Subject: Right-cutting aviation snips for our 2,000 branches' own range

We supply roofers and ventilation fitters, and we want our own right-cutting aviation snips: one-hand snips for straight lines and right-hand curves in sheet steel. Grips must be green, which is how fitters pick out the right-hand pattern. We expect to sell 50,000 a year.

They must cut 1.2 mm mild steel sheet with no more than 270 N of squeeze, measured 40 mm from the ends of the grips, and each squeeze must cut at least 25 mm. Users sometimes squeeze much harder on a bad cut, so nothing may bend at 350 N. The open grips may span no more than 130 mm at that same place, or smaller hands can't close them. The snips must open by themselves after each cut.

They are used on roofs, in rain, with oily gloves. The hand must not slide forward onto the jaws. Between cuts they go into a pouch pocket 280 mm long and 100 mm wide, and must stay shut there. The thumb of the hand that holds them must be able to lock and free them. They also hang from a 5 mm hook. Please keep them under 450 g.

Fitters keep snips for years, so they must be able to take up wear in the joints on site with ordinary spanners and a screwdriver.

We aim to buy at 9 euros each. The maker is a hand-tool firm with its own forge and press shop. Its presses take strip up to 2 mm thick, and assembly is by hand with ordinary tools and simple fixtures.

## Design

**What the cut asks of the hand**

I start with the force at the edges. Two blades that cross at an angle shear a short triangle of sheet, so the force is about t²τ / (2 tan angle). With 1.2 mm sheet, 320 MPa shear strength and edges crossing at 14 degrees, that is 1.44 × 320 / 0.50 = 920 N. I design for 1000 N and place it 55 mm ahead of the centre bolt, near the tips, where the hand has least advantage.

Aviation snips work through two levers in series: the handles draw the blades' tails together, and the tails close the jaws. What I can choose is the proportions. The tail pivots go 54 mm behind the bolt and 12.5 mm each side of the centre line. The handles are hinged to each other 24 mm behind the bolt, which leaves an arm of 30 mm. The hand acts 152 mm behind the bolt, so 128 mm behind that hinge. The gain at 55 mm is (128 / 30) × (54 / 55) = 4.2, and the rated cut takes 1000 / 4.2 = 240 N.

A 15 mm arm would roughly halve the squeeze. But even with the handles swung 40 degrees, about all that a 130 mm span would then allow, these jaws would open only 9 degrees and cut at most 21 mm. A 40 mm arm would put the hinge 14 mm behind the bolt, where the blades' bosses already reach 13 mm. So 30 mm stays.

The handles swing 28 degrees, which opens the jaws 15. The edges then first cross 26 mm ahead of the bolt and run out to the tips at 58 mm. Both edges are crowned, so that they cross at 14 to 21 degrees all the way.

**Two blades that must stay together**

Thin sheet tries to wedge the blades apart, so the pair is built round the plane where they shear. Both are drop forged in 42CrMo4, hardened to about 56 HRC, and ground on the inner face, bore and land after hardening. Forging suits a jaw, a boss and a cranked tail in one piece, and the maker has the forge. It asks for 5 degrees of draft and rounded rims.

The front jaw is narrow with a wide 36 degree bevel, which lets the offcut curl away. The rear jaw is wider, and its root and boss are 8 mm thick against the side thrust. It is also ground with a set of 0.05 mm toward the front one, from 30 mm ahead of the bolt to the tip, so the edges press lightly where the jaws are most flexible. Thirty small serrations on its land keep the sheet from sliding forward. Behind both edges the inner faces fall away.

Each tail is cranked 3 mm into the middle plane, so that the handles pull without twisting the blades.

A rivet would be the cheapest centre joint, but nobody can take up wear in it on site. I use a bolt with an 11 mm hexagon, screwed into the rear blade and locked by a thin M8 × 1 nut. Its ground 8.46 mm shank runs 3 mm past the shear plane, so the thread never carries the cutting force. The bores are 8.5 mm.

**Handles at nine euros**

Forged handles would be strong, but each would need trimming, drilling and a slot for the tail. Folded channels come off a progressive die nearly finished, and they hold every pin on both sides. The price aim decides for strip. I take C45, 1.5 mm thick, inside the 2 mm that the presses accept.

The inner channel is 8.6 mm wide inside. The outer one is 12 mm and straddles it with 0.2 mm a side. Under 350 N the weakest section is where the inner handle has narrowed for the grip: 350 N × 35 mm / 37 mm³ = 330 MPa. Soft C45 would yield at about that stress, so the handles are hardened after folding, then blackened.

Three M6 screws join handles and tails. They are cold headed in 23MnB4, hardened and nickel plated, with a cross recess and a plain shank through all the cheeks. Self-locking nuts hold their setting when the joints are adjusted to turn without shake.

**Opening, stopping and locking**

A torsion spring of 1.8 mm wire sits on a nylon sleeve round the hinge screw, between the tails, with one leg on each tail's eye. At 11.8 N mm a degree it gives 25 × 11.8 / 128 = 2.3 N at the hand when open and 53 × 11.8 / 128 = 4.9 N when shut.

The stops are milled on the tails. Opening ends when the front edge of each handle's back meets a shoulder. Closing ends when two lugs meet, 2 degrees of handle travel past the latched position.

For the lock, a wire bail over the grip ends would be simple, but the thumb of the working hand can't reach it. A 1.5 mm steel latch swings on the front tail's screw and hooks an 8 mm collar on the rear tail's screw, 25 mm away. The spring holds the collar behind a 0.7 mm lip. A full squeeze moves it 1.05 mm and frees it. The notch has 1.5 mm of play, so the lugs meet first and the latch never takes the squeeze. A wave washer keeps the latch where the thumb leaves it.

**Grips for oily gloves**

A dipped coating would cost less, but it can't form a firm guard in front of the hand. The grips are injection moulded in green polypropylene, each with a guard about 15 mm high. They are pressed on the shanks, and crush ribs and small saw teeth in the steel hold them. A black soft skin is moulded over them, 1.3 mm thick on the back and about 3.5 mm at the end. On the palm side it also forms the hanging loop.

**Putting it together**

The ground blades are paired, bolted and locked. The grips, with their pads already on, are pressed on the handles. The spring goes between the tails in a fixture that holds it wound up, and its sleeve follows. Then come the inner handle, the outer handle, the hinge screw, the wave washer, the latch and the other two screws. Washers and lock nuts follow, then the blade setting and a test cut. Nuts, washers and sleeve are bought in standard sizes.

**Check against the brief**

- Squeeze for 1.2 mm steel, 270 N: met by calculation at 240 N near the tips, 245 N with the spring. The edges cross there at about 21 degrees, which by the formula asks only 600 N, so there is room for friction. Friction is still to be tested.
- Cut per squeeze, 25 mm: met by geometry, about 27 mm. The crossing runs 32 mm, but 1.2 mm sheet enters only to 5 mm ahead of it. This counts the last 10 mm, on which see below.
- No bending at 350 N: met by calculation, and the rated squeeze of 356 N adds only 2%. The tail pivots see most when open, 350 × 128 / 26 = 1.7 kN. That gives about 370 MPa in a tail, up to 155 MPa in the tail screws and 90 MPa of shear in the bolt. The front jaw's root sees about 400 MPa when the cut ends, and the handles 330 MPa. The hardened steels carry all of these.
- Span, 130 mm: met, 112 mm, and about 120 mm with the joints' play.
- Opens by itself: 2.3 N is left at full opening. To be tested with the blades set tight.
- Pouch, 280 × 100 mm: met, 250 × 82 mm. The latch keeps it shut.
- Thumb lock: to be tested. The latch's friction depends on how its nut is set, and a nut run down hard makes it stiff. If no setting suits both latch and joint, the screw needs a shoulder.
- Hand kept off the jaws: guards on both grips. To be tested with oily gloves.
- 5 mm hook: met, the loop passes about 7 mm.
- Mass, 450 g: met, about 390 g.
- Wear taken up on site: met for the blades and for side play in the other joints, with 10, 11 and 13 mm spanners and a No. 2 cross driver. No setting can take up a worn pin, so I add a spare set to the range, not in the model yet, with the three M6 screws and the centre bolt. The same tools fit them, one at a time so that the wound spring stays held. Missed for worn pin holes, whose slack stays in the handles: I know no cheap cure, and the model has none. Before release the buyer must say whether that slack is acceptable; if it isn't, holes that can be renewed on site have to be worked out.
- Green grips: met.
- Straight lines and right-hand curves: not shown, test cuts needed.
- 9 euros: not costed. Folded handles, one strip thickness, three similar screws and standard nuts serve it. The maker must price it before release.

Some weak spots remain. On full 1.2 mm sheet I estimate that the edges part by up to 0.27 mm near the tips, so the last 10 mm of a stroke leaves more burr. If test cuts don't part the sheet there, the front jaw must be stiffer. Limiting the span also means that the edges never cross closer than 26 mm, so the strongest part of the throat goes unused. The blades are only oiled, and the handles and spring only blackened, so they need oiling again after rain. The buyer has yet to say whether fitters will do that; if not, these parts need a better finish. The grips are no electrical insulation.

design.py (build123d, millimetres) builds the pieces and their assembly, and ends with product, the parts list, where each made piece names the folder of its shop programs. Its other words: bodies: what moves as one, the first standing still; joins: how the copies of a body hold; joints: a tree, each at 0 in the pose drawn; after: joints that move first; holds_by: the pair that keeps a setting, or hand, or load; stops: copies that meet at the end of a range; loops: pins that close a linkage; springs: their two ends; order: each copy with the way it comes from, and how far; show: about six seconds of the product at work; stands: false if it is held, hung or bolted down; in_place: wound, tied or threaded where it sits; yearly: how many are made in a year; spec: the ratings, loads, sizes and flows of such a product.

FILE: design.py
"""Right-cutting aviation snips, shut and latched."""
import functools
import math

from build123d import *


# Linkage: the centre bolt is the origin, the jaws point to -x, and the blades shear in z = 0.
PIVOT_X = 24  # pivot between the handles
TAIL_X, TAIL_Y = 54, 12.5  # pivots between tails and handles
ARM = TAIL_X - PIVOT_X
SWING, SQUEEZE = 28, 2  # the handles open to one hand's span, and close past the latch, by these angles
PIN_D, PIN_PITCH = 6, 1  # M6 linkage screws, plain through both cheeks
PIN_HOLE, EYE_HOLE = 6.2, 6.1  # the punched and the reamed holes that turn on them
BOLT_D, BOLT_PITCH = 8, 1  # M8 x 1 centre bolt, set to no end play
BORE_D, BOLT_PLAY = 8.5, 0.04  # the bore for its ground shank in both blades, and the play round it

# Handles: x runs along the back from their pivot. All outlines are lists of corners (x, y, radius).
SHEET, BEND_R = 1.5, 2.3
INNER_W, SIDE_PLAY = 8.6, 0.2  # inside of the inner channel, and the play beside what nests
OUTER_W = INNER_W + 2 * (SHEET + SIDE_PLAY)
INNER_Z, OUTER_Z = INNER_W / 2 + SHEET, OUTER_W / 2 + SHEET
BACK_X, BACK_Y, BACK_LEAN = 26, 23.2, 1  # the back's front edge, its outside, and its angle to the centre line
BEND_Y = BACK_Y - SHEET - BEND_R
NOSE_R, CHEEK_X = 7.2, 22.5
SHANK_KNEE, SHANK_END = (93, 15.6), (157, 17.9)  # open edge of the channel inside the grip
BARBS, BARB_L, BARB_H, GULLET = (116, 128, 140), 4, 0.3, 0.5  # saw teeth on that edge, which bite into the grip
HANDLE = Pos(PIVOT_X, 0) * Rot(0, 0, -BACK_LEAN)
HANDLE_HOLES = [Vector(0, 0), Vector(ARM, TAIL_Y).rotate(Axis.Z, BACK_LEAN)]

# Blades: each lies on its inner face, with its tail toward -y. A jaw has a back and an edge in plan, and a top in side view.
BLADE_T, DRAFT, EDGE_R = 6, 5, 1
REAR_T = 8  # the rear blade is thicker in jaw and boss, against the sheet's side thrust
SEAT_DEPTH, SINK_D = 4.2, 8.9  # depth of the bolt's bore in the rear blade, and the countersink in the inner faces
# The rear jaw is set toward the front one, from SET_FROM ahead of the bolt to its tip: the edges cross under about 30 N
JAW_SET, SET_FROM, SET_TO = 0.05, 30, 59
CRANK, CRANK_FROM, CRANK_TO, CRANK_TURN = BLADE_T / 2, 22, 29, 24  # brings the tail into the middle plane
CRANK_PLANE = Plane.XZ.rotated((0, 0, -CRANK_TURN))
SHOULDER_X, SHOULDER_Y, SHOULDER_R = 49.25, 25.3, 2  # meets the handle's back when open
EYE_R, LUG_Y = 7, 0.63  # the tail's eye, and the lug that meets its twin at the end of the cut
STOP_STOCK, CUTTER_D, NOTCH_Y = 1.6, 4.76, 18.2  # shoulder and lug are milled true to the holes
FLANK_END = (16, -30.5)
LAND_H, LAND_ANGLE = 3, 75  # the ground land; each jaw has a flatter ground bevel behind it
RUN_OUT = 8  # the forging's stock on land and bevel runs out over this length before the throat
RELIEF_ANGLE = 8  # the inner face falls away behind the edge
TEETH_FROM, TOOTH_PITCH, TOOTH_W, TOOTH_DEPTH = 8, 1.3, 0.6, 0.15  # serrations of the rear land
TAIL = [(-11, -7.3, 3), (2, -17.1, 35), (23, -SHOULDER_Y, 85), (SHOULDER_X + STOP_STOCK, -SHOULDER_Y, 2), (SHOULDER_X + STOP_STOCK, -18.5, 1.5),
        (59, -18.5, 6), (65.5, STOP_STOCK - LUG_Y, 2), (59, STOP_STOCK - LUG_Y, 2), (56, -8, 3), (42, -11.4, 20), (15, -8.8, 9)]
FRONT_JAW = dict(
    back=[(10.8, 16.2, 11.5), (-36, 6, 60), (-61, -16.5, 2), (-20, -17, 0)],
    edge=[(-62, -14.5, 0), (-41, -12.8, 125)], throat=(-14, -4), bevel=36,
    thick=BLADE_T, top=[(-11.5, BLADE_T, 4), (-27, 9.2, 40), (-62, 2.2, 0)],
    relief=(-45, 30, 38),  # centre and radius of the hollow in the inner face
    eye=OUTER_W / 2 - SIDE_PLAY, seat=BLADE_T, set=0, teeth=0, panels=[])
REAR_JAW = dict(
    back=[(11.6, 11.3, 10), (-10, 16, 100), (-34, 18.6, 120), (-59, 16.8, 3), (-58, 8, 0)],
    edge=[(-62, 15.8, 0), (-36, 3.8, 180)], throat=(-14, -2.5), bevel=50,
    thick=REAR_T, top=[(-28, REAR_T, 60), (-62, 3, 0)],
    relief=(-21.5, 47.5, 42),
    eye=INNER_W / 2 - SIDE_PLAY, seat=SEAT_DEPTH, set=JAW_SET, teeth=30, panels=[(34, -17.5)])
PANEL_D, PANEL_DEPTH = 8.5, 0.4  # sunk round panel on the rear tail

# Latch: its eye is the origin, and it points along y. With the handles open its point meets the catch screw's collar, so it can't swing past.
LATCH_R, LATCH_WAIST, LATCH_SIDE, LATCH_KNEE, LATCH_TIP = 6.5, 5, 7, 28, 38
TAB_FROM, TAB_TO, TAB_H, TAB_R = 10, 26, 4.5, 1.2
EMBOSS_L, EMBOSS_W, EMBOSS_H = 7.4, 4.4, 0.8
LIP, NOTCH_PLAY, NOTCH_DEPTH, LATCH_SWING = 0.7, 1.5, 4.45, 82
WAVE_T, WAVE_GAP = 0.5, 0.85  # DIN 137 wave washer under the latch
LATCH_Z = OUTER_Z + WAVE_GAP

# Centre bolt, linkage screws and nuts
HEX_AF, HEX_H, HEX_TURN = 11, 4, 27  # for an 11 mm spanner
BOLT_L, BOLT_SHANK = 20, BLADE_T + 3  # the plain shank crosses the shear plane, into a seat in the rear blade
HEAD_D, HEAD_H, HEAD_RIM = 9.5, 3, 1
CROSS_L, CROSS_W, CROSS_DEPTH, CROSS_CONE = 5, 1.1, 2, 3.4  # No. 2 cross recess, with upright wings
THREAD_L, TIP = 10, 0.6  # the thread begins outside the far cheek, and has a chamfered tip
CATCH_D, CATCH_GAP = 8, 0.8  # collar of the catch screw, which the latch hooks, and the room between latch and head
CATCH_Z = LATCH_Z + SHEET + CATCH_GAP
CATCH_L = CATCH_Z - INNER_Z
PIVOT_SHANK, LATCH_SHANK, CATCH_SHANK = 2 * OUTER_Z, LATCH_Z + SHEET + OUTER_Z, CATCH_Z + INNER_Z
WASHER_D, WASHER_BORE, WASHER_T = 12, 6.4, 1.6  # ISO 7089 M6, over the thread's run-out
NUT_AF, NUT_H, NUT_TOP = 10, 5.2, 7  # ISO 7040 M6, set so that each joint turns without shake
JAM_AF, JAM_H = 13, 4  # ISO 4035 M8 x 1

# Torsion spring on a sleeve round the pivot screw, with a leg on the eye of each tail
WIRE, COIL_R, COIL_PITCH, COILS, PRELOAD = 1.8, 6.2, 1.83, 3.5, 25
SLEEVE_D, SLEEVE_BORE, SLEEVE_L = 10, 6.2, 8
LEG, LEG_Y = ARM + 0.5, TAIL_Y - EYE_R - WIRE / 2  # each leg passes the crest of its eye, and ends clear of the lug
LEG_TURN = math.degrees(math.asin((LEG_Y - COIL_R) / ARM))
COIL_TURNS = COILS - LEG_TURN / 180
COIL_H = COIL_TURNS * COIL_PITCH

# Grips, drawn for the side +y. A row is a rung across the grip: inner end x, y, back end x, y, and half thickness.
COLLAR_ROW, COLLAR_T, COLLAR_RISE, COLLAR_R = (91.2, 6.4, 85.7, 25.1, 11.5), 3.2, 0.4, 0.7
MOUTH_ROW = (92.5, 7.4, 87.7, 24.1, 10.4)
FINGER_ROWS = [(94, 7.6, 92.2, 24.6, 10.5), (95, 7.7, 93.6, 30, 10.5), (96, 7.9, 94.2, 39.3, 10.5), (97, 8, 95.5, 41, 10.5), (98, 8.2, 97, 39.3, 10.5),
               (99.8, 8.5, 99, 32, 10.7), (102, 8.9, 101.8, 26.2, 10.7), (106, 9.6, 106, 25.2, 10.8), (114, 10.9, 114, 25.8, 10.9)]
PALM_ROWS = [(99, 8.4, 96, 24.3, 10.4), (104, 9.2, 104, 24.6, 10.5), (106.5, 9.6, 107.8, 25.6, 10.5), (108, 9.9, 108.7, 31, 10.6),
             (109.5, 10.1, 109, 39.3, 10.6), (111, 10.4, 110.5, 41, 10.6), (112.5, 10.6, 112, 39.3, 10.7), (114.5, 10.9, 114.3, 32, 10.8),
             (117, 11.3, 117.5, 27.2, 10.9), (120, 11.8, 120.5, 26.2, 10.9)]
GRIP_ROWS = [(124, 12.3, 124, 26.4, 11), (136, 12.9, 136, 26.8, 11.2), (148, 12.5, 148, 26, 11.1), (160, 11.9, 160, 24.6, 10.9),
             (172, 12.3, 172, 24, 10.7), (180, 13.1, 182, 24.6, 10.7)]
END_ROWS = [(183.8, 13.5, 187.2, 24.9, 10.4), (185.6, 14, 189.5, 24.8, 9.2), (186.6, 14.8, 190.5, 24.2, 7.2), (187.2, 16, 190.7, 23.2, 4.7)]
GRIP_EDGE_R, MOULD_DRAFT, END_DRAFT = 1.8, 1.5, 1
SKIN = 1.3  # thickness of the pads
BOND = 0.02  # the pads are fused to the grips, but drawn this far off them
FINGER_LINE = [(95.5, 45, 0), (96.2, 38, 0), (98.8, 19.4, 7)]  # where the soft pads end
PALM_LINE = [(110.5, 45, 0), (111.2, 38, 0), (113, 21.8, 8)]
PAD_LINE = [(134, 21.4, 150), (165, 19.3, 150), (184, 20.4, 3), (182.5, 9, 0), (200, 9, 0), (200, 45, 0)]
LOOP = [(159, 13.5, 0), (184, 0.5, 5.5), (187.6, 16, 0), (185, 16, 0), (182.4, 4, 3), (176, 7.3, 0.8), (176, 13.5, 0)]
LOOP_T, LOOP_R = 3.6, 0.9
POCKET_DRAFT, GRIP_FIT = 0.55, 0.04  # pocket for the shank, which is pressed in to its floor
RIB_Y, RIB_R, RIB_W = 17.2, 1.6, 1.2  # a vee crush rib on each side, and a flat rib that holds the shank on its teeth
RIB_FIT = 0.3  # how far the ribs stand into the shank: with the teeth, 0.6 across each way
FINGER_POCKET, PALM_POCKET = (OUTER_Z, 0.1, 3.8), (INNER_Z, 0.6, 2.3)  # half the shank, least room beside it, corner radius


def tan(angle):
    return math.tan(math.radians(angle))


def outline(corners, plane=Plane.XY):
    """A face from corners (x, y, radius)."""
    with BuildSketch() as sketch:
        with BuildLine():
            FilletPolyline([c[:2] for c in corners], radius=[c[2] for c in corners], close=True)
        make_face()
    face = sketch.face()
    return plane * (face if face.normal_at().Z > 0 else -face)


def upright(face):
    return abs(face.normal_at().Z) < 0.1


def jaw_angle(swing):
    """How far the jaws open when the handles do."""
    half = math.atan2(TAIL_Y, ARM) + math.radians(swing / 2)
    spread = math.hypot(ARM, TAIL_Y) * math.sin(half)
    return 2 * math.degrees(math.asin(spread / math.hypot(TAIL_X, TAIL_Y)) - math.atan2(TAIL_Y, TAIL_X))


UP, DOWN = (Align.CENTER, Align.CENTER, Align.MIN), (Align.CENTER, Align.CENTER, Align.MAX)


def blade_blank(jaw):
    """A blade's outline with its draft, its outer face and its rounded rim."""
    base, thick = Plane.XY.offset(-CRANK), jaw["thick"]
    side = [(70, -10, 0), (70, thick, 0), *jaw["top"], (-62, -10, 0)]
    brow = CRANK_TO - (CRANK_TO - CRANK_FROM) * (thick - CRANK) / CRANK
    step = [(brow - 2, thick, 0), (brow, thick, 4), (CRANK_TO, CRANK, 4), (90, CRANK, 0), (90, 20, 0)]
    with BuildPart() as blank:
        extrude(outline(jaw["back"] + TAIL, base), thick + 2 * CRANK)
        draft(blank.faces().filter_by(upright), base, DRAFT)
        extrude(outline(side, Plane.XZ), 40, both=True, mode=Mode.INTERSECT)
        extrude(outline(step, CRANK_PLANE), 60, both=True, mode=Mode.SUBTRACT)
        top = blank.faces().filter_by(lambda face: face.normal_at().Z > 0.5).edges()
        fillet([edge for edge in blank.faces().filter_by(upright).edges() if edge in top], EDGE_R)
    return blank.part


def under_blade(jaw_set=0):
    """All that lies under the inner face, with its set toward the tip, and under the cranked tail."""
    side = [(-150, -jaw_set * (150 - SET_FROM) / (SET_TO - SET_FROM), 0), (-SET_FROM, 0, 0), (CRANK_FROM, 0, 4), (CRANK_TO, -CRANK, 4), (150, -CRANK, 0), (150, -40, 0), (-150, -40, 0)]
    with BuildPart() as room:
        extrude(outline(side, CRANK_PLANE), 150, both=True)
    return room.part


def hollows(jaw):
    """What is sunk into the inner face: the relief behind the edge, and the panel."""
    x, y, r = jaw["relief"]
    with BuildPart() as room:
        with Locations((x, y, -2)):
            Cone(r + 2 / tan(RELIEF_ANGLE), r / 2, 2 + r / 2 * tan(RELIEF_ANGLE), align=UP)
        for x, y in jaw["panels"]:
            with Locations((x, y, -CRANK)):
                Cone(PANEL_D / 2, PANEL_D / 2 - PANEL_DEPTH, PANEL_DEPTH, align=UP)
    return room.part


def inward(jaw):
    """Square to the cutting edge's chord, into the metal."""
    return (Vector(jaw["throat"]) - Vector(jaw["edge"][0])).rotate(Axis.Z, 90).normalized()


def crown(jaw):
    """The cutting edge, from before the tip to the throat."""
    with BuildLine() as edge:
        FilletPolyline([c[:2] for c in jaw["edge"]] + [jaw["throat"]], radius=jaw["edge"][1][2])
    return edge.wire()


def mouth(jaw, stock=0):
    """The room before the cutting edge: a steep land, then the bevel, both running out in the throat. The forging has stock on them."""
    land, bevel = inward(jaw) * LAND_H / tan(LAND_ANGLE), inward(jaw) * 2 * LAND_H / tan(jaw["bevel"])
    line, out = crown(jaw), inward(jaw) * stock
    last = line @ (1 - RUN_OUT / line.length)
    edge = [(x - out.X, y - out.Y, r) for x, y, r in jaw["edge"] + ([(last.X, last.Y, 5)] if stock else [])]
    with BuildPart() as room:
        for z, shift, throat_r in ((-LAND_H, -land, 1.5), (LAND_H, land, 1.5), (3 * LAND_H, land + bevel, 8)):
            with BuildSketch(Plane(shift + (0, 0, z))):
                add(outline([*edge, (*jaw["throat"], throat_r), (*FLANK_END, 0), (-62, -40, 0)]))
        loft(ruled=True)
    return room.part


def serrations(jaw):
    """Three corners for each vee in the land."""
    edge = crown(jaw)
    steps = [(TEETH_FROM + k * TOOTH_PITCH) / edge.length for k in range(jaw["teeth"])]
    return [[edge @ t - edge % t * TOOTH_W / 2, edge @ t + inward(jaw) * TOOTH_DEPTH, edge @ t + edge % t * TOOTH_W / 2] for t in steps]


def eye(half):
    """The boss at the end of a tail, which fills the handle's channel."""
    with BuildPart() as boss:
        with Locations((TAIL_X, -TAIL_Y, -CRANK)):
            Cone(EYE_R, EYE_R - (half + CRANK) * tan(DRAFT), half + CRANK, align=UP)
            Cone(EYE_R - (half - CRANK) * tan(DRAFT), EYE_R, half - CRANK, align=DOWN)
    return boss.part


def stop_cuts():
    """What the mill takes off the tail, at the shoulder and at the lug."""
    x, y, r = SHOULDER_X, -SHOULDER_Y - 0.1, CUTTER_D / 2 - 0.03
    shoulder = [(x - 5, y, 0), (x, y, SHOULDER_R), (x, -NOTCH_Y, r), (x + CUTTER_D, -NOTCH_Y, r), (x + CUTTER_D, y - 5, 0), (x - 5, y - 5, 0)]
    with BuildPart() as room:
        with BuildSketch(Plane.XY.offset(CRANK + 0.5)):
            add(outline(shoulder))
            with Locations((TAIL_X, -LUG_Y)):
                Rectangle(15, 5, align=Align.MIN)
        extrude(amount=-2 * BLADE_T)
    return room.part


def blade(jaw):
    with BuildPart() as part:
        add(blade_blank(jaw))
        add([under_blade(jaw["set"]), hollows(jaw), mouth(jaw)], mode=Mode.SUBTRACT)
        vees = [outline([(p.X, p.Y, 0) for p in (2 * a - b, b, 2 * c - b)]) for a, b, c in serrations(jaw)]
        if vees:
            extrude(vees, 2 * LAND_H, both=True, dir=inward(jaw) + (0, 0, tan(LAND_ANGLE)), mode=Mode.SUBTRACT)
        add(eye(jaw["eye"]))
        add(stop_cuts(), mode=Mode.SUBTRACT)
        Hole(BOLT_D / 2)  # the bore goes through the front blade; the rear one is tapped beyond it
        Cylinder(BORE_D / 2, jaw["seat"], align=UP, mode=Mode.SUBTRACT)
        Cone(SINK_D / 2, 0, SINK_D / 2, align=UP, mode=Mode.SUBTRACT)
        with Locations((TAIL_X, -TAIL_Y)):
            Hole(EYE_HOLE / 2)
    return part.part


def make_front_blade():
    return blade(FRONT_JAW)


def make_rear_blade():
    return blade(REAR_JAW)


def shank_edge(x):
    (x0, y0), (x1, y1) = SHANK_KNEE, SHANK_END
    return y0 + (y1 - y0) * (x - x0) / (x1 - x0)


def cheek():
    """One side of a handle, up to where the bend begins: two edges that are tangent to the nose."""
    a, b = [math.atan2(y, x) + side * math.asin(NOSE_R / math.hypot(x, y)) for x, y, side in ((CHEEK_X, BEND_Y, -1), (*SHANK_KNEE, 1))]
    nose = [(-NOSE_R, NOSE_R * (side - math.sin(t)) / math.cos(t), NOSE_R - 0.1) for t, side in ((a, 1), (b, -1))]
    barbs = [(x + dx, shank_edge(x + dx) - h, r) for x in BARBS for dx, h, r in ((-BARB_L, 0, 2), (-0.5, -GULLET, 0.5), (0, BARB_H, 0.2), (BARB_L, 0, 2))]
    return [(CHEEK_X, BEND_Y, 2), *nose, (*SHANK_KNEE, 30), *barbs, (*SHANK_END, 1), (SHANK_END[0], BEND_Y, 0)]


def handle(width):
    with BuildPart() as part:
        with BuildSketch(Plane.YZ.offset(BACK_X)):
            with Locations((BACK_Y, 0)):
                RectangleRounded(BACK_Y, width + 2 * SHEET, BEND_R + SHEET, align=(Align.MAX, Align.CENTER))
            with Locations((BACK_Y - SHEET, 0)):
                RectangleRounded(BACK_Y, width, BEND_R, align=(Align.MAX, Align.CENTER), mode=Mode.SUBTRACT)
        extrude(amount=SHANK_END[0] - BACK_X)  # the channel keeps one width up to the grip
        split(bisect_by=Plane.XZ.offset(-BEND_Y), keep=Keep.BOTTOM)
        for side in (1, -1):
            with BuildSketch(Plane.XY.offset(side * width / 2)):
                add(outline(cheek()))
                with Locations(HANDLE_HOLES):
                    Circle(PIN_HOLE / 2, mode=Mode.SUBTRACT)
            extrude(amount=side * SHEET)
    return part.part


def make_outer_handle():
    return handle(OUTER_W)


def make_inner_handle():
    return handle(INNER_W)


def make_centre_bolt():
    with BuildPart() as bolt:
        with BuildSketch():
            RegularPolygon(HEX_AF / 2, 6, major_radius=False)
        extrude(amount=HEX_H)
        with BuildSketch(Plane.XZ):
            Polygon((0, 0), (HEX_AF, 0), (HEX_AF, HEX_H - HEX_AF / 2 * tan(30)), (HEX_AF / 2, HEX_H), (0, HEX_H), align=None)
        revolve(axis=Axis.Z, mode=Mode.INTERSECT)
        Cylinder((BORE_D - BOLT_PLAY) / 2, BOLT_SHANK, align=DOWN)
        with Locations((0, 0, -BOLT_SHANK)):
            Cylinder(BOLT_D / 2, BOLT_L - BOLT_SHANK, align=DOWN)
    return bolt.part


def screw(shank, collar=0):
    """A screw with a domed head and a plain shank."""
    rise = HEAD_H - HEAD_RIM
    with BuildPart() as part:
        with BuildSketch(Plane.XZ):
            with BuildLine():
                Polyline((0, HEAD_H), (0, 0), (HEAD_D / 2, 0), (HEAD_D / 2, HEAD_RIM))
                RadiusArc((0, HEAD_H), (HEAD_D / 2, HEAD_RIM), (HEAD_D ** 2 / 4 + rise ** 2) / (2 * rise))
            make_face()
        revolve(axis=Axis.Z)
        Cylinder(PIN_D / 2, shank + THREAD_L, align=DOWN)
        chamfer(part.edges().group_by(Axis.Z)[0], TIP)
        if collar:
            Cylinder(CATCH_D / 2, collar, align=DOWN)
        with BuildSketch(Plane.XY.offset(HEAD_H)):
            Rectangle(CROSS_L, CROSS_W)
            Rectangle(CROSS_W, CROSS_L)
        extrude(amount=-CROSS_DEPTH, mode=Mode.SUBTRACT)
        with Locations((0, 0, HEAD_H)):
            Cone(CROSS_W / 3, CROSS_CONE / 2, CROSS_DEPTH, align=DOWN, mode=Mode.SUBTRACT)
    return part.part


def make_pivot_screw():
    return screw(PIVOT_SHANK)


def make_latch_screw():
    return screw(LATCH_SHANK)


def make_catch_screw():
    return screw(CATCH_SHANK, CATCH_L)


def nut(across, height, thread):
    with BuildPart() as part:
        with BuildSketch():
            RegularPolygon(across / 2, 6, major_radius=False)
        extrude(amount=height)
        Hole(thread / 2)
    return part.part


def make_jam_nut():
    return nut(JAM_AF, JAM_H, BOLT_D)


def make_lock_nut():
    with BuildPart() as part:
        add(nut(NUT_AF, NUT_H, PIN_D))
        Cylinder(NUT_AF / 2 - 0.25, NUT_TOP, align=UP)
        Hole(PIN_D / 2)
    return part.part


def ring(outside, bore, height):
    with BuildPart() as part:
        Cylinder(outside / 2, height, align=UP)
        Hole(bore / 2)
    return part.part


def make_washer():
    return ring(WASHER_D, WASHER_BORE, WASHER_T)


def make_wave_washer():
    return ring(WASHER_D, WASHER_BORE, WAVE_T)  # its waves, 1.6 high when free, press on cheek and latch


def make_spring_sleeve():
    return ring(SLEEVE_D, SLEEVE_BORE, SLEEVE_L)


def latch_plate():
    """The latch without its tab: point, notch with its lip, waist and eye."""
    r = CATCH_D / 2
    hook, heel = 2 * TAIL_Y + r, 2 * TAIL_Y - r - NOTCH_PLAY
    notch = [(-LATCH_WAIST - 0.6, hook, 0.8), (-2.6, hook - LIP - 0.1, 1), (-1.4, hook, 1), (NOTCH_DEPTH, hook, r), (NOTCH_DEPTH, heel, r),
             (-LATCH_WAIST, heel - 0.5, 1.2)]
    return [(LATCH_SIDE, LATCH_KNEE, 4), (0.4, LATCH_TIP, 1), *notch, (-LATCH_WAIST, 9, 15), (-LATCH_R - 0.9, -LATCH_R, 6.3), (LATCH_SIDE, -LATCH_R, 6.5)]

def make_latch():
    with BuildPart() as latch:
        extrude(outline(latch_plate()), SHEET)
        Hole(PIN_HOLE / 2)
        with BuildSketch(Plane.XZ.offset(-TAB_FROM)):
            with Locations((LATCH_SIDE, SHEET + TAB_R)):
                Circle(SHEET + TAB_R)
                Circle(TAB_R, mode=Mode.SUBTRACT)
                Rectangle(TAB_H, TAB_H, align=(Align.MIN, Align.MAX), mode=Mode.INTERSECT)
            with Locations((LATCH_SIDE + TAB_R, SHEET + TAB_R)):
                Rectangle(SHEET, TAB_H - SHEET - TAB_R, align=Align.MIN)
        extrude(amount=TAB_FROM - TAB_TO)
        for z, mode in ((SHEET, Mode.ADD), (0, Mode.SUBTRACT)):
            with BuildSketch(Plane((0, TAIL_Y, z))):
                SlotOverall(EMBOSS_L + 2 * EMBOSS_H, EMBOSS_W + 2 * EMBOSS_H, rotation=90)
            extrude(amount=EMBOSS_H, taper=45, mode=mode)
    return latch.part

def make_spring():
    with BuildPart() as spring:
        with BuildLine() as coil:
            Helix(COIL_PITCH, COIL_H, COIL_R, center=(0, 0, -COIL_H / 2), lefthand=True)
        path = coil.wire().rotate(Axis.Z, -90 - LEG_TURN)
        with BuildSketch(Plane(path @ 0, z_dir=path % 0)):
            Circle(WIRE / 2)
        sweep(path=path, is_frenet=True)
        for end, side in zip(spring.faces().filter_by(GeomType.PLANE).sort_by(Axis.Z), (-1, 1)):
            extrude(end, LEG, dir=Vector(1, 0).rotate(Axis.Z, side * LEG_TURN))
    return spring.part


def rung(xi, yi, xb, yb, h, inset=0, tilt=0):
    """A grip's section, from 1 under its middle upward: a flat inner face, a small edge radius and a round back."""
    along = Vector(xb - xi, yb - yi)
    w, h = along.length - 2 * inset, h - inset + 1
    lean, r = h * tan(MOULD_DRAFT), GRIP_EDGE_R
    plane = Plane(Vector(xi, yi, -1) + along.normalized() * inset, x_dir=along, z_dir=along.cross(Vector(0, 0, 1)))
    with BuildSketch(Plane(plane.location * Rot(tilt, 0, 0))) as section:
        with BuildLine():
            Polyline((w, 0), (0, 0), (lean * (h - r) / h, h - r))
            Bezier((lean * (h - r) / h, h - r), (lean, h), (lean + r, h))
            Bezier((lean + r, h), (0.72 * w, h), (w - lean, 0.88 * h), (w, 0))
        make_face()
    return section.sketch.face()


def flowing(rows, inset=0):
    """Sections at the quarters between the rows, for a loft that doesn't overshoot. The end face has draft."""
    between = [[p + (q - p) * f for p, q in zip(a, b)] for a, b in zip(rows, rows[1:]) for f in (0.25, 0.75)]
    return [rung(*row, inset) for row in (rows[0], *between)] + [rung(*rows[-1], inset, -END_DRAFT)]


@functools.cache
def grip_shape(palm):
    """The upper half of a whole grip's outside."""
    with BuildPart() as collar:
        loft([rung(*COLLAR_ROW, tilt=END_DRAFT), Pos(COLLAR_T, COLLAR_RISE) * rung(*COLLAR_ROW, tilt=-END_DRAFT)], ruled=True)
        fillet(collar.edges().filter_by(lambda edge: edge.center().Z > 0.1 and abs(edge.tangent_at().X) < 0.5), COLLAR_R)
        split(bisect_by=Plane.XY)
    with BuildPart() as grip:
        loft(flowing([MOUTH_ROW] + (PALM_ROWS if palm else FINGER_ROWS) + GRIP_ROWS + END_ROWS))
        split(bisect_by=Plane.XY)
        add(collar.part)
    return grip.part


@functools.cache
def pad_zone(palm):
    """Where the grip is soft: behind the pad's line, and outside the hard core."""
    with BuildPart() as zone:
        extrude(outline((PALM_LINE if palm else FINGER_LINE) + PAD_LINE, Plane.XY.offset(-0.5)), 14, dir=(-tan(MOULD_DRAFT), -tan(MOULD_DRAFT), 1))
        loft(flowing([MOUTH_ROW] + FINGER_ROWS[-3:] + GRIP_ROWS + END_ROWS[:1], SKIN), mode=Mode.SUBTRACT)
    return zone.part


def pocket(palm):
    """The room for the shank: a wedge between back and open edge, with drafted sides and three ribs."""
    half, rib, corner = PALM_POCKET if palm else FINGER_POCKET
    start, end = 50, SHANK_END[0]
    nose, knee = cheek()[2:4]
    edge = [(*nose[:2], 0), knee, (end + 1, shank_edge(end + 1), 0), (end + 1, 30, 0), (0, 30, 0)]
    with BuildPart() as room:
        for x, flare in ((start, (end - start) * tan(POCKET_DRAFT)), (end, 0)):
            with BuildSketch(Plane.YZ.offset(x)):
                with Locations((BACK_Y - GRIP_FIT, 0)):
                    RectangleRounded(BACK_Y, 2 * (half + rib + flare), corner + flare, align=(Align.MAX, Align.CENTER))
        loft()
        extrude(outline(edge, Plane((0, GRIP_FIT, 0))), 10, both=True, mode=Mode.INTERSECT)
        with Locations((end, BACK_Y - RIB_FIT + 2)):
            Box(2 * (end - BARBS[0] + BARB_L), 4, RIB_W, mode=Mode.SUBTRACT)
    with BuildPart() as placed:
        add(HANDLE * room.part)
        with BuildSketch(Plane.YZ):
            for side in (1, -1):
                with Locations((RIB_Y, side * (half - RIB_FIT + RIB_R))):
                    RegularPolygon(RIB_R, 3, rotation=-side * 90)
        extrude(amount=2 * end, mode=Mode.SUBTRACT)
    return placed.part


@functools.cache
def body_half(palm):
    with BuildPart() as body:
        add(grip_shape(palm))
        add(pad_zone(palm), mode=Mode.SUBTRACT)
        add(pocket(palm), mode=Mode.SUBTRACT)
    return body.part


def hanging_loop():
    with BuildPart() as loop:
        extrude(outline(LOOP), LOOP_T / 2)
        fillet(loop.edges().group_by(Axis.Z)[-1].filter_by(lambda edge: edge.center().Y < 13), LOOP_R)
    return loop.part


def pad_half(palm):
    with BuildPart() as pad:
        add(grip_shape(palm))
        add(Pos(BOND, BOND) * pad_zone(palm), mode=Mode.INTERSECT)
        if palm:
            add(hanging_loop() - body_half(palm))
    return pad.part


def whole(half):
    with BuildPart() as part:
        add(half)
        mirror(about=Plane.XY)
    return part.part


def make_finger_grip():
    return whole(body_half(False))


def make_palm_grip():
    return whole(body_half(True))


def make_finger_pad():
    return whole(pad_half(False))


def make_palm_pad():
    return whole(pad_half(True))


MID = OUTER_Z + THREAD_L
TOOL = Pos(0, 0, MID) * Rot(0, 0, -90)

if __name__ == "__main__":
    OVER = Rot(180, 0, 0)
    seats = [Pos(PIVOT_X, 0, -OUTER_Z), Pos(TAIL_X, -TAIL_Y, -OUTER_Z), Pos(TAIL_X, TAIL_Y, -INNER_Z)]
    assembly = Compound(children=[
        TOOL * make_front_blade(),  # Front blade-1
        TOOL * OVER * make_rear_blade(),  # Rear blade-1
        TOOL * Pos(0, 0, BLADE_T) * Rot(0, 0, HEX_TURN) * make_centre_bolt(),  # Centre bolt-1
        TOOL * Pos(0, 0, -REAR_T) * OVER * make_jam_nut(),  # Jam nut-1
        TOOL * OVER * HANDLE * make_outer_handle(),  # Outer handle-1
        TOOL * HANDLE * make_inner_handle(),  # Inner handle-1
        TOOL * Pos(PIVOT_X, 0) * make_spring(),  # Spring-1
        TOOL * Pos(PIVOT_X, 0, -INNER_W / 2) * make_spring_sleeve(),  # Spring sleeve-1
        TOOL * Pos(PIVOT_X, 0, OUTER_Z) * make_pivot_screw(),  # Pivot screw-1
        TOOL * Pos(TAIL_X, -TAIL_Y, LATCH_Z + SHEET) * make_latch_screw(),  # Latch screw-1
        TOOL * Pos(TAIL_X, TAIL_Y, CATCH_Z) * make_catch_screw(),  # Catch screw-1
        *[TOOL * seat * OVER * make_washer() for seat in seats],  # Washer
        *[TOOL * seat * OVER * Pos(0, 0, WASHER_T) * make_lock_nut() for seat in seats],  # Lock nut
        TOOL * Pos(TAIL_X, -TAIL_Y, OUTER_Z) * make_wave_washer(),  # Wave washer-1
        TOOL * Pos(TAIL_X, -TAIL_Y, LATCH_Z) * make_latch(),  # Latch-1
        TOOL * OVER * make_finger_grip(),  # Finger grip-1
        TOOL * OVER * make_finger_pad(),  # Finger pad-1
        TOOL * make_palm_grip(),  # Palm grip-1
        TOOL * make_palm_pad(),  # Palm pad-1
    ])


def made(name, material, finish, **more):
    return {name: {"folder": name.lower().replace(" ", "_"), "material": material, "finish": finish, **more}}


def male(d, pitch, top, tip):
    return [{"male": True, "d": d, "pitch": pitch, "from": [0, 0, -top], "to": [0, 0, -tip]}]


def screw_thread(shank):
    return male(PIN_D, PIN_PITCH, shank, shank + THREAD_L)


def at(x, y, z=0):
    return list((TOOL * Pos(x, y, z)).position)


Z = [0, 0, 1]
CUT_FORCE, CUT_AT = 1000, 55  # shearing 1.2 mm cold-rolled steel, and how far from the bolt a stroke ends
HAND_FORCE, HAND_AT = 356, 152  # the rated squeeze, and how far behind the bolt
product = {
    "name": "Right-cutting aviation snips, 250 mm",
    "yearly": 50000,
    "pieces": {
        **made("Front blade", "alloy steel 42CrMo4", "bright steel"),
        **made("Rear blade", "alloy steel 42CrMo4", "bright steel",
               threads=[{"male": False, "d": BOLT_D, "pitch": BOLT_PITCH, "from": [0, 0, SEAT_DEPTH], "to": [0, 0, REAR_T]}]),
        **made("Centre bolt", "bolt steel 23MnB4", "nickel", threads=male(BOLT_D, BOLT_PITCH, BOLT_SHANK, BOLT_L)),
        **made("Outer handle", "steel C45", "blackened steel"),
        **made("Inner handle", "steel C45", "blackened steel"),
        **made("Spring", "spring steel", "blackened steel", flexible=True),
        **made("Pivot screw", "bolt steel 23MnB4", "nickel", threads=screw_thread(PIVOT_SHANK)),
        **made("Latch screw", "bolt steel 23MnB4", "nickel", threads=screw_thread(LATCH_SHANK)),
        **made("Catch screw", "bolt steel 23MnB4", "nickel", threads=screw_thread(CATCH_SHANK)),
        **made("Latch", "structural steel S355", "nickel"),
        **made("Finger grip", "PP", "#1f8058 plastic"),
        **made("Palm grip", "PP", "#1f8058 plastic"),
        **made("Finger pad", "TPE", "#26252c plastic"),
        **made("Palm pad", "TPE", "#26252c plastic"),
        "Jam nut": {"bought": "ISO4035 M8x1"},
        "Lock nut": {"bought": "ISO7040 M6"},
        "Washer": {"bought": "ISO7089 M6"},
        "Spring sleeve": {"bought": "round spacer M6 x 8, bore 6.2, outside 10, nylon", "material": "pa6", "finish": "black plastic", "grams": 0.4},
        "Wave washer": {"bought": "DIN137 M6"},
    },
    "bodies": {
        "outer handle": ["Outer handle-1", "Finger grip-1", "Finger pad-1", "Pivot screw-1", "Latch screw-1", "Lock nut-1", "Lock nut-2",
                         "Washer-1", "Washer-2", "Wave washer-1", "Spring-1", "Spring sleeve-1"],
        "inner handle": ["Inner handle-1", "Palm grip-1", "Palm pad-1", "Catch screw-1", "Washer-3", "Lock nut-3"],
        "front blade": ["Front blade-1"],
        "rear blade": ["Rear blade-1", "Centre bolt-1", "Jam nut-1"],
        "latch": ["Latch-1"],
    },
    "joins": [["Finger grip-1", "Outer handle-1", "press"], ["Palm grip-1", "Inner handle-1", "press"],
              ["Finger pad-1", "Finger grip-1", "overmould"], ["Palm pad-1", "Palm grip-1", "overmould"]],
    "joints": [
        {"name": "handles", "type": "hinge", "on": "outer handle", "moves": "inner handle", "at": at(PIVOT_X, 0), "axis": Z,
         "range": [-SQUEEZE, SWING], "after": {"latch": LATCH_SWING}},
        # Tail and jaws don't turn all round: through the loop they follow the handles, by 7 and 15 degrees
        {"name": "tail", "type": "hinge", "on": "outer handle", "moves": "front blade", "at": at(TAIL_X, -TAIL_Y), "axis": Z},
        {"name": "jaws", "type": "hinge", "on": "front blade", "moves": "rear blade", "at": at(0, 0), "axis": Z},
        {"name": "latch", "type": "hinge", "on": "outer handle", "moves": "latch", "at": at(TAIL_X, -TAIL_Y, LATCH_Z), "axis": [0, 0, -1],
         "range": [0, LATCH_SWING], "after": {"handles": -SQUEEZE}, "holds_by": ["Wave washer-1", "Latch-1"]},
    ],
    "loops": [{"between": ["rear blade", "inner handle"], "at": at(TAIL_X, TAIL_Y), "axis": Z}],
    "stops": [{"joint": "handles", "at": -SQUEEZE, "between": ["Front blade-1", "Rear blade-1"]},
              {"joint": "handles", "at": SWING, "between": ["Outer handle-1", "Front blade-1"]},
              {"joint": "handles", "at": SWING, "between": ["Inner handle-1", "Rear blade-1"]},
              {"joint": "latch", "at": 0, "between": ["Latch-1", "Catch screw-1"]},
              {"joint": "latch", "at": LATCH_SWING, "between": ["Latch-1", "Finger grip-1"]}],
    "springs": [{"copy": "Spring-1", "from": ["front blade", at(PIVOT_X + LEG, -LEG_Y, -COIL_H / 2)],
                 "to": ["rear blade", at(PIVOT_X + LEG, LEG_Y, COIL_H / 2)]}],
    "order": [
        {"put": ["Rear blade-1"]},
        {"put": ["Front blade-1"], "from": Z, "travel": 20},
        {"put": ["Centre bolt-1"], "from": Z, "travel": 25},
        {"put": ["Jam nut-1"], "from": [0, 0, -1], "travel": 12},
        {"put": ["Spring-1"], "from": Z, "travel": 15},  # a fixture holds it wound up until the screws are in
        {"put": ["Spring sleeve-1"], "from": Z, "travel": 15},
        {"group": "inner", "steps": [{"put": ["Palm grip-1"]}, {"put": ["Palm pad-1"], "in_place": "poured"},
                                     {"put": ["Inner handle-1"], "from": [0, 1, 0], "travel": 100}]},
        {"put": ["@inner"], "from": [0.3, -1, 0], "travel": 60},
        {"group": "outer", "steps": [{"put": ["Finger grip-1"]}, {"put": ["Finger pad-1"], "in_place": "poured"},
                                     {"put": ["Outer handle-1"], "from": [0, 1, 0], "travel": 100}]},
        {"put": ["@outer"], "from": [-0.3, -1, 0], "travel": 70},
        {"put": ["Pivot screw-1"], "from": Z, "travel": 30},
        {"put": ["Wave washer-1"], "from": Z, "travel": 10},
        {"put": ["Latch-1"], "from": Z, "travel": 10},
        {"put": ["Latch screw-1", "Catch screw-1"], "from": Z, "travel": 30},
        {"put": ["Washer-1", "Washer-2", "Washer-3"], "from": [0, 0, -1], "travel": 15},
        {"put": ["Lock nut-1", "Lock nut-2", "Lock nut-3"], "from": [0, 0, -1], "travel": 15},
    ],
    "show": [{"move": {"handles": -SQUEEZE}, "seconds": 0.3}, {"move": {"latch": LATCH_SWING}, "seconds": 0.7},
             {"move": {"handles": SWING}, "seconds": 0.9}, {"move": {"handles": 0}, "seconds": 1.1},
             {"move": {"handles": SWING}, "seconds": 0.8}, {"move": {"handles": -SQUEEZE}, "seconds": 1.2},
             {"move": {"latch": 0}, "seconds": 0.7}, {"move": {"handles": 0}, "seconds": 0.3}],
    "stands": False,
    "spec": {"size": [82, 250, 31], "grams": 390,
             "work": [{"drive": "handles", "by": "hand", "out": "jaws", "travel": round(jaw_angle(SWING)), "newtons": CUT_FORCE * CUT_AT}],
             "loads": [{"on": "Palm grip-1", "newtons": HAND_FORCE, "way": [-1, 0, 0], "at": at(HAND_AT, BACK_Y)}]},
}
